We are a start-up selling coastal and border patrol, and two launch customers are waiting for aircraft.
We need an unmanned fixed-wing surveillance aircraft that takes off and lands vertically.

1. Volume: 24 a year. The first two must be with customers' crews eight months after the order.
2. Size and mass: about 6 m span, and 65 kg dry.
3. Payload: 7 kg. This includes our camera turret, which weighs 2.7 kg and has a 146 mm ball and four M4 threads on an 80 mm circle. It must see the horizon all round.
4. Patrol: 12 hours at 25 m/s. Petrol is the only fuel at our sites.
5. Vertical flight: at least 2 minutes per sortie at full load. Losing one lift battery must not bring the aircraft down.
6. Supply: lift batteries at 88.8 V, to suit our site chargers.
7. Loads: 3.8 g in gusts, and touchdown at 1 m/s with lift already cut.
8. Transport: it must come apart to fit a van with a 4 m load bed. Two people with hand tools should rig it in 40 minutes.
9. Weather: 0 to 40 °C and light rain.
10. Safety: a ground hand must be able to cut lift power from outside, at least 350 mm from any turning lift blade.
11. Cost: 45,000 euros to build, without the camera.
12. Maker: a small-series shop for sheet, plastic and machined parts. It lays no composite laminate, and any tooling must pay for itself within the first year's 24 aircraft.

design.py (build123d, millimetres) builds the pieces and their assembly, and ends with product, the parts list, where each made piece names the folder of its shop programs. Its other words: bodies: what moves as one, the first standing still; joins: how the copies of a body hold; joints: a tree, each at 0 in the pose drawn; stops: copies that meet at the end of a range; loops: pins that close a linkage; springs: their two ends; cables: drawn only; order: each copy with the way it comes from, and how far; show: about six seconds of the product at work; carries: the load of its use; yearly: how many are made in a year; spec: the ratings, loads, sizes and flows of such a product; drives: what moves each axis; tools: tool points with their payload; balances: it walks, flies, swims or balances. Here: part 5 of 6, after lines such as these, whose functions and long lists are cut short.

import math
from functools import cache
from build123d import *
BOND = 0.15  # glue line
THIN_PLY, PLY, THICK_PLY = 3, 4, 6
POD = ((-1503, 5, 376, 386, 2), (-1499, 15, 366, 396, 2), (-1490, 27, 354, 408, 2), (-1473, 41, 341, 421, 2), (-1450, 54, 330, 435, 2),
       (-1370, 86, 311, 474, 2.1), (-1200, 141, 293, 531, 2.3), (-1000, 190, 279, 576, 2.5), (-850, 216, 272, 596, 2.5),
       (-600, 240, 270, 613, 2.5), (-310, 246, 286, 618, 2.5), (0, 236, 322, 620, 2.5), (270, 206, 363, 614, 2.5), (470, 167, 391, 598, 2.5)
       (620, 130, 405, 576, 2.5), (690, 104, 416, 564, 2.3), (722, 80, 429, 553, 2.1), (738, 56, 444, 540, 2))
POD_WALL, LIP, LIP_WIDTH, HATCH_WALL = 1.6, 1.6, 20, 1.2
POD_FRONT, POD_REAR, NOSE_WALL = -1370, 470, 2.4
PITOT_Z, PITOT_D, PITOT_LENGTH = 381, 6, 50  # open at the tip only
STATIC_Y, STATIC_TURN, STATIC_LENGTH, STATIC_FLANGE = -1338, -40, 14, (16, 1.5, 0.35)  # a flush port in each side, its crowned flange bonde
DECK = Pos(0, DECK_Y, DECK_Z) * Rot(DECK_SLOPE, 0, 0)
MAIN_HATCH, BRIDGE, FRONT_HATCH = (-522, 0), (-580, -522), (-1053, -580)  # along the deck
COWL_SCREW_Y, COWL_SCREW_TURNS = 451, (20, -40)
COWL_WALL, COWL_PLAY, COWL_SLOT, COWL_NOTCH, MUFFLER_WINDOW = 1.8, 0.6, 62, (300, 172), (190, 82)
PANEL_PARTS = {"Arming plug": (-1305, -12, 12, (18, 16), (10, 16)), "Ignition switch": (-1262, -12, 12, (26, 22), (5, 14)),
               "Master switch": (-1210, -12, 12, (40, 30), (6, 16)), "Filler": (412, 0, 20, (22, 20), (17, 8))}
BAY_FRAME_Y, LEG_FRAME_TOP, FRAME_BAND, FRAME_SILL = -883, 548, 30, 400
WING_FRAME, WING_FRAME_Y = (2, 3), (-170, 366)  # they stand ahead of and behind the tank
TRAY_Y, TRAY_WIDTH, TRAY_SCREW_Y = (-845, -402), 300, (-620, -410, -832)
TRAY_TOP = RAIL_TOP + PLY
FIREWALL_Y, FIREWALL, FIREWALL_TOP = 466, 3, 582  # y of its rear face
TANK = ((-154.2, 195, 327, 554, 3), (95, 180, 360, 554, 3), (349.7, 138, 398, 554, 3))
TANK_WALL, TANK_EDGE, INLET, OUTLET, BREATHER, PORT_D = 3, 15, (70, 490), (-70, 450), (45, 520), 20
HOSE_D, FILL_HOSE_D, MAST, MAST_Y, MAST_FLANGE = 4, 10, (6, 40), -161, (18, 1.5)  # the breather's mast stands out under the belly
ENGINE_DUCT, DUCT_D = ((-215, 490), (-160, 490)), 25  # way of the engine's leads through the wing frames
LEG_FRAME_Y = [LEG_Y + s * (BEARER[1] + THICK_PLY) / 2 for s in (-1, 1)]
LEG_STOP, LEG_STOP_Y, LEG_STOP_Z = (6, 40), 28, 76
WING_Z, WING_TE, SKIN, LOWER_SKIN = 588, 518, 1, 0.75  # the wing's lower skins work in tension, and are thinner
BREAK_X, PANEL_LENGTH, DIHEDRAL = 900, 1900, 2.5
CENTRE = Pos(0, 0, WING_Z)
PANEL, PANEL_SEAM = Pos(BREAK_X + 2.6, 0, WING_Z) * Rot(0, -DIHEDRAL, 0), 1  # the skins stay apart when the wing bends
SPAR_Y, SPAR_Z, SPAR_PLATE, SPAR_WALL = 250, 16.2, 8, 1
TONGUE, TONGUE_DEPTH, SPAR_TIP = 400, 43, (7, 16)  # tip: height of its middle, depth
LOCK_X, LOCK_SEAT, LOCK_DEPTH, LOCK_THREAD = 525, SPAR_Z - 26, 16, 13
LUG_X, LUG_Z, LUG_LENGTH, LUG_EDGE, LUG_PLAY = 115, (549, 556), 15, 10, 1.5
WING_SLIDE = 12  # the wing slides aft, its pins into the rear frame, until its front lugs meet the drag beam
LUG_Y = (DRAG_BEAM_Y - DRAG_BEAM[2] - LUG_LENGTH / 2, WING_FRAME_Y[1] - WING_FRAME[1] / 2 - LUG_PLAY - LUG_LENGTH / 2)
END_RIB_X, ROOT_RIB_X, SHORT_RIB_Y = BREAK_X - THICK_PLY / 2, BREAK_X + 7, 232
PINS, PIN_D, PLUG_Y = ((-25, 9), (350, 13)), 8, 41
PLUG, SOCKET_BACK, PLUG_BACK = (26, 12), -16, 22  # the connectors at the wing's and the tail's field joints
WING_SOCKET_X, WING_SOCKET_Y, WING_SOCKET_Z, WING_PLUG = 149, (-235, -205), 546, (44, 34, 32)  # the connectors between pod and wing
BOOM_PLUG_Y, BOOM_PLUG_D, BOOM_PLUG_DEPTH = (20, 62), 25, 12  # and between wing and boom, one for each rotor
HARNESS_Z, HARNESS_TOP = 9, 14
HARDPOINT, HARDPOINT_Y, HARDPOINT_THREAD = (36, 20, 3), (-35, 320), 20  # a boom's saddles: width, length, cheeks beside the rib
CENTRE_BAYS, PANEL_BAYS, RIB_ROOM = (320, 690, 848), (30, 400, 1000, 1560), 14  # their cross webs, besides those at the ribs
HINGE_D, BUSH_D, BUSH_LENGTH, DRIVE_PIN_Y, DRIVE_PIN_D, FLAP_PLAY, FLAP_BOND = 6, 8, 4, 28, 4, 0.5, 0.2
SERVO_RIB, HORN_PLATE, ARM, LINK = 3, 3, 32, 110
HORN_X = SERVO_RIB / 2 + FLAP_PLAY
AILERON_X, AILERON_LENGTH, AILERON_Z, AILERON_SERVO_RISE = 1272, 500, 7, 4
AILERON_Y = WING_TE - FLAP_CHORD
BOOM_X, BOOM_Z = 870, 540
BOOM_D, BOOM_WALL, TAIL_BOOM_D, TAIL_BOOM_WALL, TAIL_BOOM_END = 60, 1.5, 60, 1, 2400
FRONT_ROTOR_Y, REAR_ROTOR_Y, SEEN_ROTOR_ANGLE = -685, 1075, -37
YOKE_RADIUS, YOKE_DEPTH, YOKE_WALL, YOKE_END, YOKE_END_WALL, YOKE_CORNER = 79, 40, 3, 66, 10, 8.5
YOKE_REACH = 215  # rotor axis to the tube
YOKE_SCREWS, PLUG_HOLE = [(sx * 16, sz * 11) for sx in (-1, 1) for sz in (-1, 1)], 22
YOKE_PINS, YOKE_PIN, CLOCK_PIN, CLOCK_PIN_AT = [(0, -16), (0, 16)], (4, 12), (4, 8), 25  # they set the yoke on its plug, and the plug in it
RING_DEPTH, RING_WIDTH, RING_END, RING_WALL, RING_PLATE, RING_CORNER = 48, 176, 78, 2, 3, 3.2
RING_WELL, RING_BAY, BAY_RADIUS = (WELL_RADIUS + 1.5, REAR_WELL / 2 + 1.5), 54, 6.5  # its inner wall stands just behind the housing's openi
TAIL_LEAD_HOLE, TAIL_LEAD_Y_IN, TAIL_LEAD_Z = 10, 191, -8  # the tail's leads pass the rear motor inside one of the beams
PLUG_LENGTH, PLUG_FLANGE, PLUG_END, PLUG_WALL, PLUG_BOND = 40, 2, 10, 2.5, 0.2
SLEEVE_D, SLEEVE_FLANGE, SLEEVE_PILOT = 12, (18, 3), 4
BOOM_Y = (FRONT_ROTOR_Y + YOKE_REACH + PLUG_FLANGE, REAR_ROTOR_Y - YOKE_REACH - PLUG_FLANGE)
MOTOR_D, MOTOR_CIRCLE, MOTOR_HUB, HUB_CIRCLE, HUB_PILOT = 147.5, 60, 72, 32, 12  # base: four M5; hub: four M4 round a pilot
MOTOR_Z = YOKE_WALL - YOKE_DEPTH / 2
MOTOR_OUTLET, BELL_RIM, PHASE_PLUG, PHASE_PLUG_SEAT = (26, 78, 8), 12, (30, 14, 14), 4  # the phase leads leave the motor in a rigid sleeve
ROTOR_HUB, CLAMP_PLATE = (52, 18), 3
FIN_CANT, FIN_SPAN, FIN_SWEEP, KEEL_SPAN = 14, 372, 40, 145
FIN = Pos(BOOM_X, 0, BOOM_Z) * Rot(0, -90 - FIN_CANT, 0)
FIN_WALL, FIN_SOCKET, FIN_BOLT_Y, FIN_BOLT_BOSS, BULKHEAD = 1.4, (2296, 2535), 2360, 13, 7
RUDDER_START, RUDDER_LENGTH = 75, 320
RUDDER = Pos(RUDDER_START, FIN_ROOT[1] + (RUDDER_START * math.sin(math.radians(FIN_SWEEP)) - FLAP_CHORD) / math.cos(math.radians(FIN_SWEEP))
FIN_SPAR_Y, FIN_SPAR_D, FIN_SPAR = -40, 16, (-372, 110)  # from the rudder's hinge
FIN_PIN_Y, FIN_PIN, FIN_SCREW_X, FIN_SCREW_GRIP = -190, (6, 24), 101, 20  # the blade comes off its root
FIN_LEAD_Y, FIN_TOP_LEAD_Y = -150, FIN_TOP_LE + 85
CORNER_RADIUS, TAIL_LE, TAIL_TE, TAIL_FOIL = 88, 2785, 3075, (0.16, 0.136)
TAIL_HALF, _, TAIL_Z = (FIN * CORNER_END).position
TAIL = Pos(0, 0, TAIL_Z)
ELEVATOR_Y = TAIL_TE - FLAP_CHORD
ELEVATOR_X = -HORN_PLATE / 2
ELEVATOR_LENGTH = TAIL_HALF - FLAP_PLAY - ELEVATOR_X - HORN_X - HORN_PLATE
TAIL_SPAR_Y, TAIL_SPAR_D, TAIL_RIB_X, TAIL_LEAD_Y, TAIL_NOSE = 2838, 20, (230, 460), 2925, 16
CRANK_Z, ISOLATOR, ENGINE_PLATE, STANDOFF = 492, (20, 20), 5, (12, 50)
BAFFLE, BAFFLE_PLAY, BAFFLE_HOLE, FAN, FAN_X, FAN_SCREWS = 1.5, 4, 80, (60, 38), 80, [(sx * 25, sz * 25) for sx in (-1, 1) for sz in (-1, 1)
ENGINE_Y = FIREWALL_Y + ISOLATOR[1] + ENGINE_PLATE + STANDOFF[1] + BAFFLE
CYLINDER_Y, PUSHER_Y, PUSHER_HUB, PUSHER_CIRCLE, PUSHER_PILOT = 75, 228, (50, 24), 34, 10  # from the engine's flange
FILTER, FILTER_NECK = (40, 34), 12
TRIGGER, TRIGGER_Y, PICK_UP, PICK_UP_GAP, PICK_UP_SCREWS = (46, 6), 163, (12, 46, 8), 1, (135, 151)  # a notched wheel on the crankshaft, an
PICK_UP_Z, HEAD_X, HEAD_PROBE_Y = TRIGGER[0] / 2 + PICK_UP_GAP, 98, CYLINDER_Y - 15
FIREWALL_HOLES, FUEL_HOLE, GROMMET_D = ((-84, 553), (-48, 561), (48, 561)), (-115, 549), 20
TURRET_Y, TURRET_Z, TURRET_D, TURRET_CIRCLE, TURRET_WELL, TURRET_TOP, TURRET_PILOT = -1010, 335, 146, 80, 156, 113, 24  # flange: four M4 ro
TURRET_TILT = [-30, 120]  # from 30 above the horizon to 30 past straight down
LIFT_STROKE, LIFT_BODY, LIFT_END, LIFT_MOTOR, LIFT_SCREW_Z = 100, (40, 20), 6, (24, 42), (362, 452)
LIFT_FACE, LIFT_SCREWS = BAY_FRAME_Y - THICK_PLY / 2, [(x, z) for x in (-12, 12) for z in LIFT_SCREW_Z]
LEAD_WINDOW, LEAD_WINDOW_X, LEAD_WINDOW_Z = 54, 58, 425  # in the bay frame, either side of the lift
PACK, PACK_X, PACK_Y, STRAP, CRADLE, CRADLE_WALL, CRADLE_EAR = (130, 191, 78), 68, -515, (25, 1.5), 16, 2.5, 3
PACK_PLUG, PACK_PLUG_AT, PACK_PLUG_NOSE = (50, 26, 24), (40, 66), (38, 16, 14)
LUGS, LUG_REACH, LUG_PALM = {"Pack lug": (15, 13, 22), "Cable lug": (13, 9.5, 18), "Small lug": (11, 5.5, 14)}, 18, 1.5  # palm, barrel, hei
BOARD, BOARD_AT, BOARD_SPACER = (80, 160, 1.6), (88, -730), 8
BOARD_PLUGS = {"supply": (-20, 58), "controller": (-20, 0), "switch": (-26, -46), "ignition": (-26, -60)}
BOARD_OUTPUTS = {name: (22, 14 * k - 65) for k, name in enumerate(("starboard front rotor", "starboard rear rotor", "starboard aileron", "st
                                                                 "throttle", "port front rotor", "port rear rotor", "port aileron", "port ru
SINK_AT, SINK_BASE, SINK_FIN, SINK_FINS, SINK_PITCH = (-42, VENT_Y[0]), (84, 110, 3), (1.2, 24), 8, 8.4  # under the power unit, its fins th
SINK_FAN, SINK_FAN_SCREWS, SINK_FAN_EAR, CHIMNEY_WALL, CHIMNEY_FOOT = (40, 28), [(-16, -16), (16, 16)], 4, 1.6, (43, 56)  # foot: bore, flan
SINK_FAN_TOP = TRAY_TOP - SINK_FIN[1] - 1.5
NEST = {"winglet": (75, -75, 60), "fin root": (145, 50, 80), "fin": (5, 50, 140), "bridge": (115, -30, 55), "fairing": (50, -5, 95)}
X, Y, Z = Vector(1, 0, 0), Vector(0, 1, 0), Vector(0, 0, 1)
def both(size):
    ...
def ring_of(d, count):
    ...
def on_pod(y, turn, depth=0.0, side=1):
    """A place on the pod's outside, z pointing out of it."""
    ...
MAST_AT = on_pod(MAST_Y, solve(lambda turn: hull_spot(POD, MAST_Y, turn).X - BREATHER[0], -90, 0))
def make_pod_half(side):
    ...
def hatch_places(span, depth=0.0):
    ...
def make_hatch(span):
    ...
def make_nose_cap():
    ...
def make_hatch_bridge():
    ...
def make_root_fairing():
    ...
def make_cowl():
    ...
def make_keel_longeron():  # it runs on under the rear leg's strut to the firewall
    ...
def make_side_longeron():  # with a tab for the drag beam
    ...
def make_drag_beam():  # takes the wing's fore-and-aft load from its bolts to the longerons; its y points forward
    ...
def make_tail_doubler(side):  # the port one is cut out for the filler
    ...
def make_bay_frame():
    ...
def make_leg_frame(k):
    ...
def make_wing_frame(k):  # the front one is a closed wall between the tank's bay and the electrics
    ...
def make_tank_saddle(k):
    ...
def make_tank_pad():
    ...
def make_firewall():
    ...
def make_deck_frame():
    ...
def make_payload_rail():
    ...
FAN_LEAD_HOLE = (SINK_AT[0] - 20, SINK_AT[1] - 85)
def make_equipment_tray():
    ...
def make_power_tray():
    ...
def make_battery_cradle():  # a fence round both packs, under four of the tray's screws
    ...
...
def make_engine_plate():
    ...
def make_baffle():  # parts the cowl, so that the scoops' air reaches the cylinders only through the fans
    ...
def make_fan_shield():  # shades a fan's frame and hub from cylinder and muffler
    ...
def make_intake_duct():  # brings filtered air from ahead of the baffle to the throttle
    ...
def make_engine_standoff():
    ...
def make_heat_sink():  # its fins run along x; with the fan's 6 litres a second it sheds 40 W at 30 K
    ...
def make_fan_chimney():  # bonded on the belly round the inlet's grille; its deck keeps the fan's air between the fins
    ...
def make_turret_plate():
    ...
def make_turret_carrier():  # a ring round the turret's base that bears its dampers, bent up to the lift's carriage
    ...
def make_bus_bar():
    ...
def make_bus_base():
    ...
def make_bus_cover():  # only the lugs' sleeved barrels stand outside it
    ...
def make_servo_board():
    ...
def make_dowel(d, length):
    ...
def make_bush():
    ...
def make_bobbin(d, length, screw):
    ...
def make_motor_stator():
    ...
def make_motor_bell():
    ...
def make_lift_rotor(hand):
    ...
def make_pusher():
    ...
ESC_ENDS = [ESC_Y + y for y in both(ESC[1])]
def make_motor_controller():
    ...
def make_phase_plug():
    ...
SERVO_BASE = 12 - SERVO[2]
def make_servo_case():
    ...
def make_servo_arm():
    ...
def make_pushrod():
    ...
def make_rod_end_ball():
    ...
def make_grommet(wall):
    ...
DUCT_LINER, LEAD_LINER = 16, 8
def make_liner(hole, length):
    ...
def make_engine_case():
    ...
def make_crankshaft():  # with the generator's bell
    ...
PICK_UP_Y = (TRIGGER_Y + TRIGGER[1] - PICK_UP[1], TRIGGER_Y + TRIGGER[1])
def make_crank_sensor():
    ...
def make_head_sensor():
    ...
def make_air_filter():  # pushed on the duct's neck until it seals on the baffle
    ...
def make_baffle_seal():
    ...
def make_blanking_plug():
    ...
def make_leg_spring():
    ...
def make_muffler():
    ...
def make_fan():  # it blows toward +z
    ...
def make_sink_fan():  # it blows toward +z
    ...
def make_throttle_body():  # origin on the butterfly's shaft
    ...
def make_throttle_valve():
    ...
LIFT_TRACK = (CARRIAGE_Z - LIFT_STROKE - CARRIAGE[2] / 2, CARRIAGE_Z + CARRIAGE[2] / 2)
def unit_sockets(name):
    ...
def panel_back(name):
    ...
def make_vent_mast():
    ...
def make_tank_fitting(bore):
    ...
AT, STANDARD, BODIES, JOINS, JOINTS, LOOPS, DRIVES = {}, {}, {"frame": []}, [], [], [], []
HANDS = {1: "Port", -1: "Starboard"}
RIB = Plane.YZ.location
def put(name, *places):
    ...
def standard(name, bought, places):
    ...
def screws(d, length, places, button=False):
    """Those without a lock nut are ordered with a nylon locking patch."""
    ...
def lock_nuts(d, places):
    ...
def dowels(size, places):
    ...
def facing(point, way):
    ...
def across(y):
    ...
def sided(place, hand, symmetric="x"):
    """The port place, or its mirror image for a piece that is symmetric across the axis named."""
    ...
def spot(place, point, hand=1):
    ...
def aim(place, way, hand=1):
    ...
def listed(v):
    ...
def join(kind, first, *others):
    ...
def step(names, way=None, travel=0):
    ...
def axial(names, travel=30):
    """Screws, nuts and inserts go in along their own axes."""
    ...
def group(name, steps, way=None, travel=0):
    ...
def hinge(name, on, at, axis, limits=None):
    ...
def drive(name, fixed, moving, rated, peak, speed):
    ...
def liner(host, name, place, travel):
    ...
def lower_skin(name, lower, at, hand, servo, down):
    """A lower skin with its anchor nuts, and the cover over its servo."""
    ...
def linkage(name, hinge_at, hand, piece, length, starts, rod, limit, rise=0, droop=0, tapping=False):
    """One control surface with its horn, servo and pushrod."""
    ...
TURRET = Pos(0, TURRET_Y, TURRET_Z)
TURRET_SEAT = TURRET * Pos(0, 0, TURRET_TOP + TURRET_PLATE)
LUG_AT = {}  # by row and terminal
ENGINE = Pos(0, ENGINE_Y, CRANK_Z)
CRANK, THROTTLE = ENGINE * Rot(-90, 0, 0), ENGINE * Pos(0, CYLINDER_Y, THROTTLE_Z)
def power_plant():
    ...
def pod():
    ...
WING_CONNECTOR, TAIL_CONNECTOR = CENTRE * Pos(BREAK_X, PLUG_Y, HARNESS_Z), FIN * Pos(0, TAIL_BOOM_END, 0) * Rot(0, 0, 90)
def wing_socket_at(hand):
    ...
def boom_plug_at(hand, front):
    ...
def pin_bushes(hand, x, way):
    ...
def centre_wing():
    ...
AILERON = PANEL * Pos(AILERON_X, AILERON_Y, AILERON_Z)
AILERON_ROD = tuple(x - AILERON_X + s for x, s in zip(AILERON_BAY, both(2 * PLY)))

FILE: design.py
def outer_panel(hand):
    side, out, up = HANDS[hand], aim(PANEL, X, hand), aim(PANEL, Z, hand)
    rib = lambda name, x: put(name, sided(PANEL * Pos(x, 0, 0) * RIB, hand, "z"))
    spar, root = put("Panel spar", sided(PANEL * across(SPAR_Y), hand, "z")), put("Root rib", sided(CENTRE * Pos(ROOT_RIB_X, 0, 0) * RIB, hand, "z"))
    cores = put(f"{side} upper core", sided(PANEL, hand)), put(f"{side} lower core", sided(PANEL, hand))
    webs = [put(f"{name} aileron web", sided(PANEL * across(AILERON_WEB_Y - THIN_PLY / 2), hand, "z"))[0] for name in ("Inner", "Outer")]
    hinges, middle = [rib(f"{name} hinge rib", x) for name, x in zip(("Inner", "Outer"), HINGE_RIB_X)], rib("Aileron servo rib", AILERON_X)
    bushes = [put("Hinge bush", sided(PANEL * Pos(x + s, AILERON_Y, AILERON_Z) * RIB, hand)) for x, s in zip(HINGE_RIB_X, (0.5, -0.5))]
    upper, lower = put(f"{side} upper skin", sided(PANEL, hand)), put(f"{side} lower skin", sided(PANEL, hand))
    winglet = put(f"{side} winglet", sided(PANEL * Pos(PANEL_LENGTH, 0, 0) * Rot(*NEST["winglet"]).inverse(), hand))
    pins = standard("Incidence pin", f"ISO2338 {PIN_D}x24", [sided(CENTRE * facing((ROOT_RIB_X + 7, y, z), -X), hand) for y, z in PINS])
    plug = put("Field plug", sided(WING_CONNECTOR, hand, "y"))
    aileron = linkage(f"{side.lower()} aileron", AILERON, hand, "Aileron half", AILERON_LENGTH, (-HORN_X - AILERON_LENGTH, HORN_X + HORN_PLATE), "Aileron rod", 20, AILERON_SERVO_RISE, AILERON_DROOP)
    join("glue", root + sum(hinges, []) + middle, spar, upper, lower)
    join("glue", webs, middle, upper, lower, *cores)
    for core, cover, web, end in zip(cores, (upper, lower), webs, hinges):
        join("glue", core, cover, spar)
        join("glue", [web], end)
    join("glue", *cores)
    join("glue", upper, lower)
    join("glue", winglet, upper, lower)
    seats = pin_bushes(hand, ROOT_RIB_X - THICK_PLY / 2, -X)
    join("glue", root, seats, plug)
    for seat, pin in zip(seats, pins):
        join("glue", [seat], [pin])
    for host, bush in zip(hinges + [middle], bushes + [aileron["bush"]]):
        join("glue", host, bush)
    steps = step(spar) + step(root, X * -hand, 440) + axial(seats) + axial(pins) + step(plug, X * -hand, 40)
    for names in (hinges[0], bushes[0], aileron["rod"]):
        steps += step(names, out, 1600)
    steps += aileron["fit surface"](0, out, 1600)
    steps += group(f"{side} aileron servo", step(middle) + step(aileron["bush"], out, 20) + aileron["fit servo"], out, 600)
    steps += step(aileron["horn"], out, 600) + step(aileron["pin"], out, 600) + aileron["fit surface"](1, out, 600) + step(hinges[1], out, 600) + step(bushes[1], out, 600)
    steps += step(webs, up, 60) + step(cores[1], -up, 80) + step(cores[0], up, 80)
    steps += lower_skin(f"{side} aileron", lower, PANEL, hand, AILERON_SERVO, aim(PANEL * Rot(-AILERON_DROOP, 0, 0), -Z, hand))
    steps += aileron["fit pushrod"] + step(upper, up, 80) + step(winglet, out, 40)
    lock = screws(4, 16, [CENTRE * facing((hand * LOCK_X, SPAR_Y, LOCK_SEAT), -Z)])
    return group(f"{side} panel", steps, X * hand, TONGUE + 30) + axial(lock)

def yoke_at(hand, front):
    return Pos(hand * BOOM_X, FRONT_ROTOR_Y if front else REAR_ROTOR_Y, BOOM_Z) * Rot(0, 0, 0 if front else 180)


def plugged(host, name, at, pin_place):
    """A plug bonded and pinned in its tube, with the two dowels for the yoke that stands at the place."""
    face = at * Pos(0, YOKE_REACH, 0) * Rot(-90, 0, 0)
    plug, pin, pins = put(name, face), dowels(CLOCK_PIN, [pin_place]), dowels(YOKE_PIN, [face * facing((*p, YOKE_PIN[1] / 2), -Z) for p in YOKE_PINS])
    join("glue", host, plug)
    join("press", plug, pin, pins)
    return step(plug, aim(face, -Z), 50) + axial(pin + pins)


def yoke_screws(yoke, at):
    steps = axial(screws(5, 20, [at * facing((x, YOKE_REACH - YOKE_END_WALL, z), -Y) for x, z in YOKE_SCREWS]))
    return steps + liner(yoke, "Plug liner", at * facing((0, YOKE_REACH + PLUG_END, 0), -Y), 25)


def boom(hand):
    side, axis = HANDS[hand], Pos(hand * BOOM_X, 0, BOOM_Z)
    lift, tail = put("Lift boom", axis), put("Tail boom", axis * Rot(0, hand * (90 - FIN_CANT), 0))
    sleeves = put("Crush sleeve", *[axis * Pos(0, y, -BOOM_D / 2 - SLEEVE_FLANGE[1]) for y in HARDPOINT_Y])
    saddles, connectors = put("Boom saddle", *[axis * across(y) for y in HARDPOINT_Y]), put("Boom connector", boom_plug_at(hand, True), boom_plug_at(hand, False))
    join("glue", lift, sleeves, saddles, connectors)
    steps, covers, rotors = step(lift) + step(sleeves, -Z, 80) + step(saddles + connectors, Z, 30), [], []
    for front, end in ((True, "Front"), (False, "Rear")):
        at, away = yoke_at(hand, front), -Y if front else Y
        steps += plugged(lift, "Boom plug", at, axis * facing((0, CLOCK_PIN_Y[not front], BOOM_D / 2 - CLOCK_PIN[1]), Z))
        yoke = put(f"{end} motor yoke", at)
        if front:
            steps += step(yoke, away, 20) + yoke_screws(yoke, at)
        else:
            top = put("Rear yoke top", at * Rot(0, 180, 0))
            join("weld", yoke, top)  # TIG, along both walls of each beam, to 25 short of the end walls
            ring = step(yoke) + step(top, Z, 30)
            for y in both(2 * TAIL_LEAD_Y_IN):
                ring += liner(yoke, "Lead liner", at * facing(((RING_BAY + RING_WALL + LEAD_LINER) / 2, y, TAIL_LEAD_Z), -X), 15)
            steps += group(f"{side} ring", ring, away, 20) + yoke_screws(yoke, at)
            turn, back = axis * Rot(0, hand * (90 - FIN_CANT), 0), at * Rot(0, 0, 180)
            end_block, connector = put("Tail boom end", turn), put("Field socket", sided(TAIL_CONNECTOR, hand, "y"))
            join("glue", tail, end_block)
            join("glue", end_block, connector)
            tube_steps = step(tail) + plugged(tail, "Tail boom plug", back, turn * facing((0, CLOCK_PIN_Y[2], TAIL_BOOM_D / 2 - CLOCK_PIN[1]), Z))
            steps += group(f"{side} tail boom", tube_steps + step(end_block, Y, 70) + step(connector, Y, 30), Y, 20) + yoke_screws(yoke, back)
        floor, name = at * Pos(0, 0, MOTOR_Z), f"{side.lower()} {end.lower()} rotor"
        turned_to = Pos(floor.position) * Rot(0, 0, SEEN_ROTOR_ANGLE if front and hand < 0 else 90)
        stator, bell, esc, phases = put("Motor stator", floor), put("Motor bell", turned_to), put("Motor controller", floor), put("Phase plug", floor)
        join("press", esc, phases)  # held by its sprung contacts and a latch
        seat = MOTOR_Z + (YOKE_DEPTH if front else RING_DEPTH) / 2
        steps += step(stator + bell, Z, 60) + axial(screws(5, round(seat) + 5, [floor * facing((*p, -seat), -Z) for p in ring_of(MOTOR_CIRCLE, 4)]))
        steps += step(esc, Z, 60) + axial(screws(3, 6, [floor * Pos(*p, 3) for p in ESC_SCREWS])) + axial(phases, 50)
        upper, lower = put(f"{end} housing top", axis * Rot(0, -90, 0)), put(f"{end} housing bottom", axis * Rot(0, 90, 0))
        join("glue", upper + lower, lift, [] if front else tail)
        join("glue", upper, lower)
        covers += step(lower, -Z, 60) + step(upper, Z, 100)
        spin, hub = -hand if front else hand, turned_to * Pos(0, 0, MOTOR_HUB)  # diagonal rotors turn the same way
        blades, clamp = put("Anticlockwise rotor" if spin > 0 else "Clockwise rotor", hub), put("Rotor clamp", hub * Pos(0, 0, ROTOR_HUB[1] + CLAMP_PLATE / 2))
        bolts = screws(4, 30, [hub * Pos(*p, ROTOR_HUB[1] + CLAMP_PLATE) for p in ring_of(HUB_CIRCLE, 4)])
        rotors += axial(blades, 40) + axial(clamp) + axial(bolts, 40)
        BODIES[name] = bell + blades + clamp + bolts
        hinge(name, "frame", spot(floor, (0, 0, 25)), Z * spin)
        drive(name, stator, bell, 14, 20, 27600)
    bolts = screws(8, 80, [axis * facing((0, y, -BOOM_D / 2 - SLEEVE_FLANGE[1]), -Z) for y in HARDPOINT_Y])
    return group(f"{side} boom", steps + covers, -Z, 120) + axial(bolts, 90), rotors


ELEVATOR = TAIL * Pos(ELEVATOR_X, ELEVATOR_Y, 0)
ELEVATOR_ROD = tuple(x - ELEVATOR_X for x in both(2 * (TAIL_HALF + BUSH_LENGTH)))
RUDDER_ROD = (RUDDER_TOP - BUSH_LENGTH, HORN_X + HORN_PLATE)


def tail_unit():
    spar, middle = put("Tail spar", TAIL * Pos(0, TAIL_SPAR_Y, 0) * RIB), put("Elevator servo rib", TAIL * Pos(ELEVATOR_X, 0, 0) * RIB)
    ribs = {hand: put("Tail rib", *[TAIL * Pos(hand * x, 0, 0) * RIB for x in TAIL_RIB_X]) for hand in HANDS}
    upper, lower = put("Tail upper skin", TAIL), put("Tail lower skin", TAIL)
    elevator = linkage("elevator", ELEVATOR, 1, "Elevator half", ELEVATOR_LENGTH, (-HORN_X - ELEVATOR_LENGTH, HORN_X + HORN_PLATE), "Elevator rod", 25)
    join("glue", middle + ribs[1] + ribs[-1], spar, upper, lower)
    starts = [ELEVATOR_X + SERVO_RIB / 2 + BOND, ELEVATOR_X - SERVO_RIB / 2 - BOND - TAIL_WEB_LENGTH]
    webs = put("Tail web", *[TAIL * Pos(x + TAIL_WEB_LENGTH / 2, 0, 0) * across(TAIL_WEB_Y - THIN_PLY / 2) for x in starts])
    strips = put("Tail nose strip", *[TAIL * Pos(x, 0, 0) for x in starts])
    join("glue", webs + strips, upper, lower)
    for web, strip, beside in zip(webs, strips, ribs.values()):
        join("glue", [web, strip], beside, middle)
    join("glue", middle, elevator["bush"])
    join("glue", upper, lower)
    steps = step(middle) + step(elevator["bush"], X, 20) + elevator["fit servo"] + step(spar, X, 760) + step(elevator["rod"], X, 760)
    steps += step(ribs[1], X, 520) + step(ribs[-1], -X, 520) + step(webs + strips, Z, 40) + elevator["fit surface"](0, -X, 760)
    steps += step(elevator["horn"], X, 760) + step(elevator["pin"], X, 760) + elevator["fit surface"](1, X, 760)
    steps += lower_skin("Elevator", lower, TAIL, 1, ELEVATOR_SERVO, -Z) + elevator["fit pushrod"] + step(upper, Z, 60)
    bolts = []
    for hand, side in HANDS.items():
        corner, down = put(f"{side} tail corner", sided(FIN, hand)), aim(FIN * RUDDER, X, hand)
        bush = put("Hinge bush", TAIL * Pos(hand * (TAIL_HALF + SERVO_RIB / 2), ELEVATOR_Y, 0) * RIB)
        fin, root = (put(f"{side} {name}", sided(FIN * Rot(*NEST[name]).inverse(), hand)) for name in ("fin", "fin root"))
        post, top = put("Fin spar", sided(FIN * RUDDER * Pos(0, FIN_SPAR_Y, 0) * RIB, hand)), put("Hinge bush", sided(FIN * RUDDER * Pos(RUDDER_TOP - SERVO_RIB / 2, 0, 0) * RIB, hand))
        rudder = linkage(f"{side.lower()} rudder", FIN * RUDDER, hand, "Rudder", RUDDER_LENGTH, (-HORN_X - RUDDER_LENGTH,), "Rudder rod", 25, tapping=True)
        join("glue", corner, bush, spar, upper, lower, fin, post)
        pin, connector = standard("Fin pin", "ISO2338 {}x{}".format(*FIN_PIN), [sided(FIN * RUDDER * facing((-FIN_PIN[1] / 2, FIN_PIN_Y, 0), X), hand)]), put("Field plug", sided(TAIL_CONNECTOR, hand, "y"))
        seat = lambda way: [sided(FIN * RUDDER * facing((FIN_SCREW_X, FIN_SPAR_Y, way * FIN_SCREW_GRIP / 2), Z * way), hand)]
        join("glue", fin, top, rudder["bush"], post, pin)
        join("glue", root, connector)
        blade = step(fin) + [{"put": top, "path": [listed(down * 20), listed(aim(FIN * RUDDER, Y, hand) * 120)]}] + step(rudder["bush"], down, 20) + rudder["fit surface"](0, aim(FIN * RUDDER, Y, hand), 120)
        blade += step(rudder["rod"], down, 350) + step(rudder["horn"], down, 20) + step(rudder["pin"], down, 50) + rudder["fit servo"] + rudder["fit pushrod"] + step(post, down, 400) + step(pin, down, 30)
        blade += group(f"{side} fin socket", step(root) + step(connector, -Y, 140), down, 140) + axial(screws(4, 25, seat(1))) + axial(lock_nuts(4, seat(-1)))
        steps += group(f"{side} corner", step(corner) + step(bush, X * -hand, 40), X * hand, 40) + group(f"{side} fin", blade, down, 60)
        bolts += axial(screws(5, 75, [sided(FIN * facing((0, FIN_BOLT_Y, -SOCKET_RADIUS - 0.5), -Z), hand)]), 80)
        bolts += axial(lock_nuts(5, [sided(FIN * Pos(0, FIN_BOLT_Y, SOCKET_RADIUS + 0.5), hand)]))
    return group("tail", steps, Y, 140) + bolts


def payload():
    base, yoke, ball = (put(f"Turret {name}", TURRET) for name in ("base", "yoke", "ball"))
    bolts = screws(4, 10, [TURRET_SEAT * Pos(*p) for p in ring_of(TURRET_CIRCLE, 4)])
    BODIES["turret lift"] += base + bolts
    BODIES["pan"], BODIES["tilt"] = yoke, ball
    hinge("pan", "turret lift", spot(TURRET, (0, 0, 88)), Z)
    hinge("tilt", "pan", TURRET.position, X, TURRET_TILT)
    drive("pan", base, yoke, 0.3, 0.6, 120)
    drive("tilt", yoke, ball, 0.3, 0.6, 120)
    steps = step(base + yoke + ball, -Z, 200) + axial(bolts)
    places = [Pos(x, PACK_Y, TRAY_TOP) for x in both(2 * PACK_X)]
    packs, straps = put("Lift battery", *places), put("Battery strap", *places)
    plugs = put("Pack plug", *[place * Pos(*PACK_PLUG_AT, PACK[2]) for place in places])
    for pack, strap, plug in zip(packs, straps, plugs):
        join("rests", [pack], ["Equipment tray-1"])
        join("tie", [strap], [pack])  # a hook-and-loop strap, drawn tight round pack and tray
        join("press", [pack], [plug])  # held by its sprung contacts and a latch
    return steps + step(packs, Z, 260) + [{"put": straps, "in_place": "threaded"}] + axial(plugs)


def aircraft():
    steps = pod() + [{"group": "centre wing", "steps": centre_wing()}, {"put": ["@centre wing"], "path": [[0, -WING_SLIDE, 0], [0, 0, 120]]}]
    seats = [facing((x, LUG_Y[0] - LUG_LENGTH / 2, LUG_Z[0]), -Y) for x in both(2 * LUG_X)]
    plugs = put("Wing plug", *[wing_socket_at(hand) for hand in HANDS])
    for k, plug in enumerate(plugs, 1):
        join("press", [f"Wing socket-{k}"], [plug])  # held by its sprung contacts and a latch
    for names in (standard("Washer M6", "ISO7089 M6", seats), screws(6, 30, [seat * Pos(0, 0, 1.6) for seat in seats]), plugs):
        steps += [{"put": names, "path": [[0, -200, 0], [0, 0, 150]]}]  # by the main hatch
    steps += power_plant() + step(put("Cowl", Location()), Y, 400)
    steps += axial(screws(4, 10, [on_pod(COWL_SCREW_Y, turn, -COWL_PLAY - COWL_WALL, hand) for hand in HANDS for turn in COWL_SCREW_TURNS], True))
    booms = [boom(hand) for hand in HANDS]
    steps += booms[0][0] + booms[1][0] + tail_unit() + outer_panel(1) + outer_panel(-1) + payload()
    for name, span in (("Main hatch", MAIN_HATCH), ("Front hatch", FRONT_HATCH)):
        steps += axial(put(name, DECK), 200) + axial(screws(4, 8, hatch_places(span, POD_WALL - HATCH_WALL), True))
    face = CRANK * Pos(0, 0, PUSHER_Y + PUSHER_HUB[1])
    blades, clamp = put("Pusher", face * Rot(0, 180, 0)), put("Pusher clamp", face * Pos(0, 0, CLAMP_PLATE / 2))
    bolts = screws(5, 40, [face * Pos(*p, CLAMP_PLATE) for p in ring_of(PUSHER_CIRCLE, 6)])
    BODIES["pusher"] += blades + clamp + bolts
    return steps + step(blades, Y, 50) + axial(clamp) + axial(bolts, 50) + booms[0][1] + booms[1][1]


ORDER = aircraft()  # pod, centre wing, booms, panels and tail each get their own leads before they are closed, and meet at plugs


def copies(name, piece):
    return [place * piece for place in AT[name]]


# ---- Harness
# The lift drive is sized for 100 kg: the pieces, the harness, 20 of fuel and the full payload. Each front rotor then gives up to 280 N in the hover, at 3640 rpm
#   and 12.6 N m; at its peak of 20 N m and 4600 rpm, which needs 77 V, a rotor gives 440 N
# 88.8 V, two 8 Ah packs in parallel; about 225 A in the hover and 545 A for seconds with all four motors at their peak. Each pack bears 240 A, and has
#   its own 300 A fuse, plug, 35 mm2 leads and lift switch, so either carries the hover alone for a landing. From the bus bars: a 125 A fuse and a 10 mm2
#   pair to each 150 A motor controller, by 150 A contacts at the wing's and the boom's plugs, and three phase leads with a plug to each motor
# Each lift switch runs from its own pack and has its own two-core loop to the arming plug: no other supply holds it on, and one open contact drops one pack
#   only. Pulled, the plug opens both loops and cuts every rotor
# 88.8 V 15 A from each pack, by its supply fuse and one pole of the master switch: power unit. The third pole parts the 7.4 V backup battery
# Starter-generator, 500 W: three-core cable to the power unit, which charges and balances the packs
# The ignition switch has two poles: one in the plus lead of the ignition, one in the interlock that powers the starter's driver; off, it stops the pusher
# 12 V 8 A from each of two converters in the power unit, either enough alone: fuse block, with a fuse each for the engine controller with pump and injector (3 A),
#   the two 18 W fans that it switches (4 A), turret (4 A), its lift (2 A), data radio, transponder and the heat sink's fan (1 A). The engine's fans run on until the heads are cool
# Crank sensor and head sensor each have a lead to the engine controller, which times the injector and, by a lead to the ignition box, the spark
# 8 V 25 A from the power unit: servo board, with a 5 A fuse for each of five servos (4 A stalled), and 2 A each for throttle and ignition;
#   the board's transistor feeds the ignition only while the flight controller holds its RUN line down
# 5 V 3 A from the power unit: flight controller, and from it satellite receiver and rangefinder
# Pulses: flight controller to servo board, then one lead to each motor controller and servo, and one straight to the driver of the turret's lift;
#   pitot and static hoses end at the flight controller
# Leads run in braided sleeving wherever they pass metal without a grommet or bush
# Petrol is pumped in at the dry-break filler outside the pod, through a conductive hose. It leaves by the tank's outlet and its own grommet to the
#   pump with filter and regulator, and the injector; the tank breathes through the mast under the belly

CABLES = []
RED, DARK, HOSE = "red rubber", "black rubber", "yellow rubber"
MAIN_D, POWER_D, CORD_D, LEAD_D, BEND = 10, 6, 4, 3, 3.4


def cable(d, finish, *corners, to="frame"):
    """Straight runs, rounded at each corner; the last corner and the end lie on the body named."""
    points = [Vector(c) for c in corners]
    ways = [(b - a).normalized() for a, b in zip(points, points[1:])]
    through = [(points[0], ways[0])]
    for corner, before, after in zip(points[1:], ways, ways[1:]):
        cut = BEND * d * math.tan(math.radians(before.get_angle(after)) / 2)
        through += [(corner - before * cut, before), (corner + after * cut, after)] if cut > 0.5 else [(corner, after)]
    through.append((points[-1], ways[-1]))
    CABLES.append({"d": d, "finish": finish, "through": [["frame" if k < len(through) - 3 else to, listed(p), listed(way)] for k, (p, way) in enumerate(through)]})


def lug(row, k, rise):
    name, place = LUG_AT[row, k]
    return [spot(place, (0, LUG_REACH, LUGS[name][2] + up)) for up in (0, rise)]


def on_board(point, rise, aside=0):
    at = Vector(BOARD_AT[0] + point[0] + aside, BOARD_AT[1] + point[1], TRAY_TOP + BOARD_SPACER + BOARD[2])
    return [at, at + Z * rise]


def socket(name, k, rise, aside=0, copy=0):
    x, _, z = unit_sockets(name)[k]
    return [spot(AT[name][copy], (x, aside, z + up)) for up in (0, rise)]


def into_wing_plug(hand, a, b, run):
    return [Vector(hand * (WING_SOCKET_X + a), WING_SOCKET_Y[0] - WING_PLUG[1] - s, WING_SOCKET_Z + b) for s in (run, 0)]


def in_wing(hand, lane, y, z, end=BOOM_X - BOOM_PLUG_D / 2):
    """From the wing's socket aft and outboard, in the upper core's groove."""
    x = WING_SOCKET_X + lane
    return [(hand * p, q, WING_Z + z) for p, q in ((x, WING_SOCKET_Y[1]), (x, y), (end, y))]


def in_boom(hand, front, pin, aside, low, x, z):
    """From a pin of the boom's connector, round the crush sleeve and on to the line of the plug's hole."""
    way, sleeve, y = -1 if front else 1, HARDPOINT_Y[not front], BOOM_PLUG_Y[not front]
    places = [(pin[0], y + way * pin[1], up) for up in (BOOM_D / 2 - BOOM_PLUG_DEPTH, low)]
    places += [(aside, sleeve - 12 * way, low), (aside, sleeve + 20 * way, low), (x, BOOM_Y[not front] - 70 * way, z)]
    return [Vector(hand * (BOOM_X + p), q, BOOM_Z + up) for p, q, up in places]


def rotor_leads(hand, front):
    at, way, y = yoke_at(hand, front), 1 if front else -1, BOOM_PLUG_Y[not front]
    on_esc = lambda x, z: spot(at, (hand * way * x, ESC_ENDS[1], z))
    for s, finish, start in ((-1, RED, lug(2, hand * (1 if front else 2), 95 if front else 70)), (1, DARK, lug(0, hand * (2 if front else 3), 150 if front else 125))):
        cable(POWER_D, finish, *start, *into_wing_plug(hand, 14 * s, 8 * way, 50 if s < 0 else 70))
        cable(POWER_D, finish, *in_wing(hand, 13 * way - 3.7 * s, y + 3.7 * s, 6))
        cable(POWER_D, finish, *in_boom(hand, front, (5 * s, 0), 10.5 * s, -7, 4 * s, 0), on_esc(4 * s, 0))
    cable(CORD_D, DARK, *in_wing(hand, 4 * way, y, 12))
    cable(LEAD_D, DARK, *in_boom(hand, front, (0, 7), 9, 4, 0, 6.5), on_esc(0, 6.5))
    for x in (-9, 0, 9):
        ends = [spot(at, (x, along, MOTOR_Z + z)) for along, z in ((MOTOR_OUTLET[1], MOTOR_OUTLET[2] / 2), (ESC_ENDS[0], PHASE_PLUG_SEAT + PHASE_PLUG[2] / 2))]
        cable(POWER_D, DARK, ends[0], ends[0] + Y * (6 * way), ends[1] - Y * (6 * way), ends[1])


def signal_leads(hand):
    """From the board, beside the pack, to the wing's plug."""
    names = [name for name in BOARD_OUTPUTS if name.startswith(HANDS[hand].lower()) or (name, hand) == ("elevator", -1)]
    for k, name in enumerate(names):
        x, z = hand * (WING_SOCKET_X + 20), 490 + 4 * k
        start = on_board(BOARD_OUTPUTS[name], z - TRAY_TOP - BOARD_SPACER)
        cable(LEAD_D, DARK, *start, (x, start[1].Y + 30, z), (x, LEG_FRAME_Y[0], z), *into_wing_plug(hand, 0, 4 * k - 8, 35))


def to_fin(hand, side):
    """From the boom's connector, through a beam of the rear yoke and past the fin's bolt, to the tail's socket; gives the way on from its plug into the fin."""
    at, s, z = yoke_at(hand, False), 1.7 * side, TAIL_LEAD_Z
    inner = lambda y: (RING_WELL[0] + RING_WALL) * math.sqrt(1 - (y / (RING_WELL[1] + RING_WALL)) ** 2)
    outer = lambda y: RING_WIDTH / 2 - RING_RADIUS + math.sqrt((RING_RADIUS - RING_WALL) ** 2 - y * y)
    half = [(s, TAIL_LEAD_Y_IN + s, z), (RING_BAY / 2 + 13, TAIL_LEAD_Y_IN, z + s)] + [((inner(y) + outer(y)) / 2, y, z + s) for y in (135, 95, 57, 19)]
    yoke = half + [(x, -y, up) for x, y, up in half[::-1]] + [(s, -YOKE_REACH - 80, z)]
    fin = lambda *places: [spot(FIN, (x, y, 2 * side), hand) for x, y in places]
    cable(LEAD_D, DARK, *in_boom(hand, False, (-hand * s, -7), -hand * side * 9, -15, -hand * s, z), *[spot(at, p) for p in yoke], *fin((10, FIN_BOLT_Y - 40), (10, TAIL_BOOM_END + SOCKET_BACK)))
    return fin(*[(0, y) for y in (TAIL_BOOM_END + PLUG_BACK, FIN_SOCKET[1] + 13)]) + [spot(FIN * RUDDER, (x, FIN_LEAD_Y, 2 * side), hand) for x in (26, SERVO_BASE - 16)]


def servo_leads(hand):
    cable(LEAD_D, DARK, *to_fin(hand, 1), *[spot(FIN * RUDDER, (x, 10 - LINK, 2), hand) for x in (SERVO_BASE - 16, SERVO_BASE)])
    cable(LEAD_D, DARK, *in_wing(hand, 0, PLUG_Y, HARNESS_Z, BREAK_X + SOCKET_BACK))
    panel = [(PANEL_BAYS[0], PLUG_Y, HARNESS_Z - 1)] + [(*p, HARNESS_Z + 1) for p in lead_groove()[1:3]] + [(AILERON_X + SERVO_BASE, lead_groove()[-1][1], HARNESS_Z + 1)]
    cable(LEAD_D, DARK, (hand * (BREAK_X + PLUG_BACK), PLUG_Y, WING_Z + HARNESS_Z), *[spot(PANEL, p, hand) for p in panel])
    if hand < 0:
        y = ELEVATOR_Y - LINK + 10
        corner = [spot(FIN * Pos(FIN_SPAN, 0, CORNER_RADIUS) * Rot(0, (FIN_CANT - 90) * t, 0), (0, v, -CORNER_RADIUS), hand) for t, v in ((0.2, FIN_TOP_LEAD_Y + 2), (0.5, y - 40), (0.8, y))]
        cable(LEAD_D, DARK, *to_fin(hand, -1), spot(FIN, (FIN_SPAN - 25, FIN_TOP_LEAD_Y, 0), hand), *corner, (10 - TAIL_HALF, y, TAIL_Z), (ELEVATOR_X + SERVO_BASE, y, TAIL_Z))


def supply_leads():
    for k, hand in enumerate((-1, 1)):
        pole = lambda aside, rise, back=0: [Vector(hand * PACK_X + PACK_PLUG_AT[0] + aside, PACK_Y + PACK_PLUG_AT[1] + back, TRAY_TOP + PACK[2] + PACK_PLUG[2] + up) for up in (0, rise)]
        down = lambda start, end: [*start, Vector(end[0].X, end[0].Y, start[1].Z), end[0]]
        cable(MAIN_D, RED, *down(pole(15 * hand, 36), socket("Lift switch", 0, 0, 0, k)))
        cable(MAIN_D, DARK, *down(pole(-15 * hand, 36), lug(0, hand, 0)))
        cable(MAIN_D, RED, *down(socket("Lift switch", 1, 48, 0, k), lug(1, 3 * hand, 0)))
        cable(CORD_D, RED, *down(pole(3, 16 + 5 * k, -6), socket("Supply fuse", 1, 0, 0, k)))
        cable(CORD_D, DARK, *down(pole(-3, 26 + 5 * k, -6), socket("Power unit", 3, 0, 14 - 5 * k)))  # balancing
        cable(LEAD_D, DARK, *down(pole(0, 14, 8), socket("Lift switch", 0, 0, 24 * k - 12, k)))  # the switch's own return
        cable(CORD_D, RED, *socket("Power unit", 1, 16 + 5 * k, 9 - 5 * k), *socket("Fuse block", 2, 32 + 5 * k, 5 * hand)[::-1])
    below = SINK_FAN_TOP - 8
    fan = [(SINK_AT[0], SINK_AT[1] - y, below) for y in (SINK_FAN[0] / 2, SINK_BASE[1] / 2)]
    cable(LEAD_D, DARK, *fan, *[(*FAN_LEAD_HOLE, z) for z in (below, TRAY_TOP + 50)], *socket("Fuse block", 1, 24)[::-1])
    beside, unit = -PACK_X - PACK[0] / 2 - 10, socket("Power unit", 3, 50, 3)
    cable(CORD_D, DARK, *lug(0, 0, 22), (beside, LEG_FRAME_Y[0] - 5, 440), (beside, PACK_Y - PACK[1] / 2 - 30, 440), *unit[::-1])
    for plus in (True, False):
        cable(CORD_D, RED if plus else DARK, *socket("Power unit", 1, 30 + 5 * plus, -14 + 5 * plus), *on_board(BOARD_PLUGS["supply"], 60 + 5 * plus, 3.6 - 7.2 * plus)[::-1])
    cable(LEAD_D, RED, *socket("Power unit", 2, 16, -14), *socket("Flight controller", 2, 20, 12)[::-1])
    cable(CORD_D, DARK, *socket("Flight controller", 2, 20, -12), *on_board(BOARD_PLUGS["controller"], 45)[::-1])


def behind(name, k, run=22):
    """Terminal k on the back of a part in the pod's side."""
    y, turn, _, (body, _), _ = PANEL_PARTS[name]
    return [spot(on_pod(y, turn), (*ring_of(body / 2, 6)[k], panel_back(name) - s)) for s in (0, run)]


def nose_leads():
    """Through the bay frame's windows, and on along the port side of the turret's well."""
    turret = lambda x: [spot(TURRET, (x, 0, TURRET_TOP + z)) for z in (10, 70)] + [Vector(x - LEAD_WINDOW_X, LIFT_FACE - 45, TURRET_Z + TURRET_TOP + 70)]  # a loop for the lift's stroke
    motor = lambda z: [spot(across(LIFT_FACE), (x, LIFT_TRACK[1] + z, out)) for x, out in ((-LIFT_MOTOR[0] / 2, 13), (-40, 13), (-40, 38))]
    port = lambda side, s: [spot(on_pod(STATIC_Y, STATIC_TURN, 0, side), (0, 0, -STATIC_LENGTH - run)) + Y * s for run in (0, 20)]
    pitot, static = [Vector(0, POD[0][0] + PITOT_LENGTH, PITOT_Z), Vector(0, POD_FRONT, PITOT_Z)], port(1, 1)
    power, flight = lambda k, aside: socket("Power unit", k, 22, aside), lambda k, aside: socket("Flight controller", k, 24, aside)
    fused = lambda aside: socket("Fuse block", 0, 22, aside)
    lift = lambda k: socket("Lift switch", 0, 40, 12 - 24 * k, k) + [Vector(x := (2 * k - 1) * (WING_SOCKET_X + 2), LEG_FRAME_Y[0] - 20, 455), Vector(x, TRAY_Y[0] + 30, 455)]
    backup = lambda k: socket("Backup battery", k, 16)
    starboard = [(LEAD_D, DARK, fused(9), socket("Data radio", 0, 28)), (LEAD_D, DARK, flight(0, 14), socket("Data radio", 1, 28)), (LEAD_D, DARK, flight(0, 10), socket("Rangefinder", 0, 14)),
                 (LEAD_D, DARK, fused(-3), motor(30)), (LEAD_D, DARK, flight(0, -14), motor(38)), (LEAD_D, DARK, fused(3), turret(-4)), (LEAD_D, DARK, flight(0, 6), turret(4))]
    to_port = [(LEAD_D, DARK, fused(-9), socket("Transponder", 0, 24)), (LEAD_D, DARK, flight(0, -10), socket("Transponder", 1, 24)), (LEAD_D, DARK, power(1, 14), backup(0)),
               (LEAD_D, DARK, flight(0, 2), socket("Satellite receiver", 0, 20)), (LEAD_D, HOSE, flight(0, -2), pitot), (LEAD_D, HOSE, flight(0, -6), static),
               (LEAD_D, RED, lift(0), behind("Arming plug", 1)), (LEAD_D, RED, lift(1), behind("Arming plug", 4)),
               (LEAD_D, DARK, power(0, -2), behind("Ignition switch", 0)), (LEAD_D, DARK, on_board(BOARD_PLUGS["switch"], 45), behind("Ignition switch", 3)),
               *[(CORD_D, RED, socket("Supply fuse", 0, 45 - 8 * k, 0, k), behind("Master switch", k)) for k in (0, 1)],
               *[(CORD_D, RED, power(0, 2 + 4 * k), behind("Master switch", 2 + k)) for k in (0, 1)], (LEAD_D, RED, power(0, 10), behind("Master switch", 4))]
    beside = lambda aside, z: [(x + aside, TURRET_Y + y, z) for x, y in ((105, 50), (105, -70), (60, -130))]
    for side, runs in ((-1, starboard), (1, to_port)):
        for k, (d, finish, start, end) in enumerate(runs):
            aside, z = 5 * (k % 5 - 2), LEAD_WINDOW_Z + 5 * (k // 5)
            way = [(side * LEAD_WINDOW_X + aside, BAY_FRAME_Y + y, z) for y in (25, -48)] + beside(aside, z) * (end[0].Y < TURRET_Y - 1)
            cable(d, finish, *start, *way, *end[::-1], to="turret lift" if end[0].Y == TURRET_Y else "frame")
    cable(LEAD_D, RED, *backup(1), *beside(0, LEAD_WINDOW_Z - 10), *behind("Master switch", 5)[::-1])
    cable(LEAD_D, HOSE, *port(-1, 0), *port(1, -1)[::-1])

def engine_leads():
    """Beside the starboard pack and the tank, and through firewall and baffle."""
    (ax, az), (bx, bz) = ENGINE_DUCT
    way = [(-180, PACK_Y - 130, 470), (ax + 22, LEG_FRAME_Y[1] + 10, 470), (ax, WING_FRAME_Y[0] - 30, az), (ax, WING_FRAME_Y[0] + 30, az), (ax + 12, TANK[1][0], az), (bx, WING_FRAME_Y[1] - 25, bz), (bx, WING_FRAME_Y[1] + 28, bz)]
    duct = lambda x, z: [Vector(p) + (x, 0, z) for p in way]
    hole = lambda k, x, z, *ys: [(FIREWALL_HOLES[k][0] + x, y, FIREWALL_HOLES[k][1] + z) for y in ys]
    through = lambda k, x, z: hole(k, x, z, FIREWALL_Y - 32, FIREWALL_Y + 42)
    past = lambda k, x, z: hole(k, x, z, ENGINE_Y - 20, ENGINE_Y + 18)
    throttle = lambda x, z: [spot(THROTTLE, (x, y, z)) for y in (-30, -17)]
    engine = lambda *points: [spot(ENGINE, p) for p in points]
    cable(6, DARK, *socket("Power unit", 3, 42, -3), *duct(0, 0), *hole(1, 0, 0, FIREWALL_Y - 32, ENGINE_Y + 25), *engine((-21, 25, 28)))
    cable(LEAD_D, DARK, *on_board(BOARD_OUTPUTS["throttle"], 80), *duct(3.5, 3.5), *through(2, -3, 3), *past(2, -3, 3), *throttle(40, 6))
    cable(LEAD_D, RED, *on_board(BOARD_PLUGS["ignition"], 75), *duct(3.5, -3.5), *through(2, 3, -2), *socket("Ignition box", 1, 16, 10)[::-1])
    cable(LEAD_D, RED, *socket("Fuse block", 3, 55, -5), *duct(-3.5, -3.5), *through(0, 3, -2), *socket("Engine controller", 1, 16, 13)[::-1])
    cable(LEAD_D, RED, *socket("Fuse block", 3, 50, 5), *duct(0, -5.2), *through(0, -2, -3), *socket("Engine controller", 1, 16, 10)[::-1])  # for the fans
    cable(LEAD_D, DARK, *socket("Flight controller", 3, 50), *duct(-3.5, 3.5), *through(0, -2, 3), *socket("Engine controller", 1, 16, 7)[::-1])
    cable(LEAD_D, DARK, *socket("Engine controller", 1, 24, 2), *past(1, 4, 4), *throttle(6, 0))
    cable(LEAD_D, DARK, *socket("Engine controller", 0, 30, 4), *[(x, ENGINE_Y - 14, CRANK_Z - 53) for x in both(120)], *socket("Ignition box", 0, 28)[::-1])
    cable(LEAD_D, DARK, *socket("Engine controller", 0, 24, -8), *socket("Fuel pump", 0, 16)[::-1])
    pick_up = [(0, PICK_UP_Y[0] + 3, PICK_UP_Z + PICK_UP[2] + z) for z in (0, 14)]
    cable(LEAD_D, DARK, *engine(*pick_up, (-26, PICK_UP_Y[0] - 10, 46), (-26, 45, 46)), *past(1, -4, 4)[::-1], *socket("Engine controller", 1, 28, -1)[::-1])
    probe = [(-HEAD_X - x, HEAD_PROBE_Y, 0) for x in (6, 20)]
    cable(LEAD_D, DARK, *engine(*probe, (-HEAD_X - 16, HEAD_PROBE_Y - 12, 42)), *past(0, 3, 3)[::-1], *socket("Engine controller", 1, 32, -4)[::-1])
    for hand, k in ((-1, 0), (1, 2)):
        over = [(x, ENGINE_Y - BAFFLE - FILTER[1] - 8, CRANK_Z + 80 + hand * 2) for x in both(60)]
        cable(CORD_D, RED, *socket("Ignition box", 1, 24, -9 - 4 * hand), *over[::-1] * (hand < 0), *past(k, 4 * hand, 2.5), *[spot(ENGINE, (108 * hand, CYLINDER_Y, z)) for z in (42, 8)])
        cable(LEAD_D, DARK, *socket("Engine controller", 1, 20, -11 - 3 * hand), *over * (hand > 0), *past(k, 2 * hand, -4), *[spot(ENGINE, (FAN_X * hand, FAN[1] - 6, FAN[0] / 2 + z)) for z in (20, 0)])
    aft = lambda port, *ys: [(port[0], TANK[-1][0] + y, port[1]) for y in ys]
    cable(FILL_HOSE_D, HOSE, *aft(INLET, 10, PANEL_PARTS["Filler"][0] - TANK[-1][0] - 8), *[spot(on_pod(*PANEL_PARTS["Filler"][:2]), (0, 0, panel_back("Filler") - s)) for s in (20, 0)])
    cable(HOSE_D, HOSE, *aft(OUTLET, 10, 50), *[(FUEL_HOLE[0], FIREWALL_Y + y, FUEL_HOLE[1]) for y in (-30, 60)], *socket("Fuel pump", 1, 26, -5)[::-1])
    cable(HOSE_D, HOSE, *socket("Fuel pump", 1, 30, 5), *past(1, 4, -4), *throttle(-12, -5))
    cable(HOSE_D, HOSE, (BREATHER[0], MAST_Y, BREATHER[1] - 11), spot(MAST_AT, (0, 0, -MAST[0])))


for hand in HANDS:
    rotor_leads(hand, True)
    rotor_leads(hand, False)
    signal_leads(hand)
    servo_leads(hand)
supply_leads()
nose_leads()
engine_leads()


if __name__ == "__main__":
    assembly = Compound(children=[
        *copies("Port pod half", make_pod_half(1)),  # Port pod half
        *copies("Starboard pod half", make_pod_half(-1)),  # Starboard pod half
        *copies("Main hatch", make_hatch(MAIN_HATCH)),  # Main hatch
        *copies("Front hatch", make_hatch(FRONT_HATCH)),  # Front hatch
        *copies("Nose cap", make_nose_cap()),  # Nose cap
        *copies("Hatch bridge", make_hatch_bridge()),  # Hatch bridge
        *copies("Root fairing", make_root_fairing()),  # Root fairing
        *copies("Cowl", make_cowl()),  # Cowl
        *copies("Bay frame", make_bay_frame()),  # Bay frame
        *copies("Front leg frame", make_leg_frame(0)),  # Front leg frame
        *copies("Rear leg frame", make_leg_frame(1)),  # Rear leg frame
        *copies("Front wing frame", make_wing_frame(0)),  # Front wing frame
        *copies("Rear wing frame", make_wing_frame(1)),  # Rear wing frame
        *copies("Firewall", make_firewall()),  # Firewall
        *copies("Keel longeron", make_keel_longeron()),  # Keel longeron
        *copies("Side longeron", make_side_longeron()),  # Side longeron
        *copies("Drag beam", make_drag_beam()),  # Drag beam
        *copies("Port tail doubler", make_tail_doubler(1)),  # Port tail doubler
        *copies("Starboard tail doubler", make_tail_doubler(-1)),  # Starboard tail doubler
        *copies("Deck frame", make_deck_frame()),  # Deck frame
        *copies("Payload rail", make_payload_rail()),  # Payload rail
        *copies("Equipment tray", make_equipment_tray()),  # Equipment tray
        *copies("Power tray", make_power_tray()),  # Power tray
        *copies("Battery cradle", make_battery_cradle()),  # Battery cradle
        *copies("Fuel tank", make_fuel_tank()),  # Fuel tank
        *copies("Front tank saddle", make_tank_saddle(0)),  # Front tank saddle
        *copies("Middle tank saddle", make_tank_saddle(1)),  # Middle tank saddle
        *copies("Rear tank saddle", make_tank_saddle(2)),  # Rear tank saddle
        *copies("Tank pad", make_tank_pad()),  # Tank pad
        *copies("Front leg", make_front_leg()),  # Front leg
        *copies("Leg bearer", make_leg_bearer()),  # Leg bearer
        *copies("Rear leg strut", make_rear_leg_strut()),  # Rear leg strut
        *copies("Rear leg fin", make_rear_leg_fin()),  # Rear leg fin
        *copies("Rear foot", make_rear_foot()),  # Rear foot
        *copies("Leg stop pin", make_dowel(*LEG_STOP)),  # Leg stop pin
        *copies("Leg spring", make_leg_spring()),  # Leg spring
        *copies("Centre upper skin", make_centre_skin(1)),  # Centre upper skin
        *copies("Centre lower skin", make_centre_skin(-1)),  # Centre lower skin
        *copies("Box spar", make_box_spar()),  # Box spar
        *copies("Pod rib", make_pod_rib()),  # Pod rib
        *copies("Wing pin", make_wing_pin()),  # Wing pin
        *copies("Socket rib", make_socket_rib()),  # Socket rib
        *copies("Boom rib", make_boom_rib()),  # Boom rib
        *copies("Port centre upper core", make_centre_core(1, 1)),  # Port centre upper core
        *copies("Port centre lower core", make_centre_core(-1, 1)),  # Port centre lower core
        *copies("Starboard centre upper core", make_centre_core(1, -1)),  # Starboard centre upper core
        *copies("Starboard centre lower core", make_centre_core(-1, -1)),  # Starboard centre lower core
        *copies("End rib", make_end_rib()),  # End rib
        *copies("Pin bush", make_pin_bush()),  # Pin bush
        *copies("Boom saddle", make_boom_saddle()),  # Boom saddle
        *copies("Port upper skin", make_panel_skin(1, 1)),  # Port upper skin
        *copies("Port lower skin", make_panel_skin(-1, 1)),  # Port lower skin
        *copies("Starboard upper skin", make_panel_skin(1, -1)),  # Starboard upper skin
        *copies("Starboard lower skin", make_panel_skin(-1, -1)),  # Starboard lower skin
        *copies("Panel spar", make_panel_spar()),  # Panel spar
        *copies("Root rib", make_root_rib()),  # Root rib
        *copies("Port upper core", make_panel_core(1, 1)),  # Port upper core
        *copies("Port lower core", make_panel_core(-1, 1)),  # Port lower core
        *copies("Starboard upper core", make_panel_core(1, -1)),  # Starboard upper core
        *copies("Starboard lower core", make_panel_core(-1, -1)),  # Starboard lower core
        *copies("Inner aileron web", make_aileron_web(0)),  # Inner aileron web
        *copies("Outer aileron web", make_aileron_web(1)),  # Outer aileron web
        *copies("Inner hinge rib", make_hinge_rib(0)),  # Inner hinge rib
        *copies("Outer hinge rib", make_hinge_rib(1)),  # Outer hinge rib
        *copies("Aileron servo rib", make_aileron_servo_rib()),  # Aileron servo rib
        *copies("Port winglet", make_winglet(1)),  # Port winglet
        *copies("Starboard winglet", make_winglet(-1)),  # Starboard winglet
        *copies("Aileron half", make_surface(AILERON_LENGTH)),  # Aileron half
        *copies("Elevator half", make_surface(ELEVATOR_LENGTH)),  # Elevator half
        *copies("Rudder", make_surface(RUDDER_LENGTH)),  # Rudder
        *copies("Surface rib", make_surface_rib()),  # Surface rib
        *copies("Aileron rod", make_hinge_rod(*AILERON_ROD)),  # Aileron rod
        *copies("Elevator rod", make_hinge_rod(*ELEVATOR_ROD)),  # Elevator rod
        *copies("Rudder rod", make_hinge_rod(*RUDDER_ROD)),  # Rudder rod
        *copies("Horn", make_horn()),  # Horn
        *copies("Port aileron cover", make_servo_cover(AILERON_SERVO, 1)),  # Port aileron cover
        *copies("Starboard aileron cover", make_servo_cover(AILERON_SERVO, -1)),  # Starboard aileron cover
        *copies("Elevator cover", make_servo_cover(ELEVATOR_SERVO)),  # Elevator cover
        *copies("Front housing top", make_housing(True, True)),  # Front housing top
        *copies("Front housing bottom", make_housing(True, False)),  # Front housing bottom
        *copies("Rear housing top", make_housing(False, True)),  # Rear housing top
        *copies("Rear housing bottom", make_housing(False, False)),  # Rear housing bottom
        *copies("Front motor yoke", make_front_yoke()),  # Front motor yoke
        *copies("Rear motor yoke", make_ring_half(True)),  # Rear motor yoke
        *copies("Rear yoke top", make_ring_half(False)),  # Rear yoke top
        *copies("Boom plug", make_boom_plug(BOOM_D, BOOM_WALL)),  # Boom plug
        *copies("Tail boom plug", make_boom_plug(TAIL_BOOM_D, TAIL_BOOM_WALL)),  # Tail boom plug
        *copies("Crush sleeve", make_crush_sleeve()),  # Crush sleeve
        *copies("Lift boom", make_lift_boom()),  # Lift boom
        *copies("Tail boom", make_tail_boom()),  # Tail boom
        *copies("Tail boom end", make_tail_boom_end()),  # Tail boom end
        *copies("Rotor clamp", make_rotor_clamp()),  # Rotor clamp
        *copies("Pusher clamp", make_pusher_clamp()),  # Pusher clamp
        *copies("Port fin root", make_fin_root(1)),  # Port fin root
        *copies("Starboard fin root", make_fin_root(-1)),  # Starboard fin root
        *copies("Port fin", make_fin(1)),  # Port fin
        *copies("Starboard fin", make_fin(-1)),  # Starboard fin
        *copies("Fin spar", make_fin_spar()),  # Fin spar
        *copies("Port tail corner", make_tail_corner(1)),  # Port tail corner
        *copies("Starboard tail corner", make_tail_corner(-1)),  # Starboard tail corner
        *copies("Tail upper skin", make_tail_skin(1)),  # Tail upper skin
        *copies("Tail lower skin", make_tail_skin(-1)),  # Tail lower skin
        *copies("Tail spar", make_tail_spar()),  # Tail spar
        *copies("Tail rib", make_tail_rib()),  # Tail rib
        *copies("Tail web", make_tail_web()),  # Tail web
        *copies("Tail nose strip", make_tail_nose_strip()),  # Tail nose strip
        *copies("Elevator servo rib", make_elevator_servo_rib()),  # Elevator servo rib
        *copies("Engine plate", make_engine_plate()),  # Engine plate
        *copies("Baffle", make_baffle()),  # Baffle
        *copies("Fan shield", make_fan_shield()),  # Fan shield
        *copies("Intake duct", make_intake_duct()),  # Intake duct
        *copies("Engine standoff", make_engine_standoff()),  # Engine standoff
        *copies("Turret plate", make_turret_plate()),  # Turret plate
        *copies("Turret carrier", make_turret_carrier()),  # Turret carrier
        *copies("Heat sink", make_heat_sink()),  # Heat sink
        *copies("Fan chimney", make_fan_chimney()),  # Fan chimney
        *copies("Bus bar", make_bus_bar()),  # Bus bar
        *copies("Bus base", make_bus_base()),  # Bus base
        *copies("Bus cover", make_bus_cover()),  # Bus cover
        *copies("Servo board", make_servo_board()),  # Servo board
        *copies("Motor stator", make_motor_stator()),  # Motor stator
        *copies("Motor bell", make_motor_bell()),  # Motor bell
        *copies("Anticlockwise rotor", make_lift_rotor(1)),  # Anticlockwise rotor
        *copies("Clockwise rotor", make_lift_rotor(-1)),  # Clockwise rotor
        *copies("Motor controller", make_motor_controller()),  # Motor controller
        *copies("Phase plug", make_phase_plug()),  # Phase plug
        *copies("Engine case", make_engine_case()),  # Engine case
        *copies("Crankshaft", make_crankshaft()),  # Crankshaft
        *copies("Muffler", make_muffler()),  # Muffler
        *copies("Cooling fan", make_fan()),  # Cooling fan
        *copies("Sink fan", make_sink_fan()),  # Sink fan
        *copies("Air filter", make_air_filter()),  # Air filter
        *copies("Baffle seal", make_baffle_seal()),  # Baffle seal
        *copies("Blanking plug", make_blanking_plug()),  # Blanking plug
        *copies("Crank sensor", make_crank_sensor()),  # Crank sensor
        *copies("Head sensor", make_head_sensor()),  # Head sensor
        *copies("Throttle body", make_throttle_body()),  # Throttle body
        *copies("Throttle valve", make_throttle_valve()),  # Throttle valve
        *copies("Pusher", make_pusher()),  # Pusher
        *copies("Engine isolator", make_bobbin(*ISOLATOR, 6)),  # Engine isolator
        *copies("Tank inlet", make_tank_fitting(8)),  # Tank inlet
        *copies("Tank outlet", make_tank_fitting(3)),  # Tank outlet
        *copies("Tank breather", make_tank_fitting(3)),  # Tank breather
        *copies("Vent mast", make_vent_mast()),  # Vent mast
        *copies("Servo case", make_servo_case()),  # Servo case
        *copies("Servo arm", make_servo_arm()),  # Servo arm
        *copies("Pushrod", make_pushrod()),  # Pushrod
        *copies("Rod end ball", make_rod_end_ball()),  # Rod end ball
        *copies("Grommet", make_grommet(FIREWALL)),  # Grommet
        *copies("Bulkhead grommet", make_grommet(WING_FRAME[0])),  # Bulkhead grommet
        *copies("Baffle grommet", make_grommet(BAFFLE)),  # Baffle grommet
        *copies("Plug liner", make_liner(PLUG_HOLE, YOKE_END_WALL + PLUG_END)),  # Plug liner
        *copies("Duct liner", make_liner(DUCT_D, DUCT_LINER)),  # Duct liner
        *copies("Lead liner", make_liner(TAIL_LEAD_HOLE, LEAD_LINER)),  # Lead liner
        *copies("Hinge bush", make_bush()),  # Hinge bush
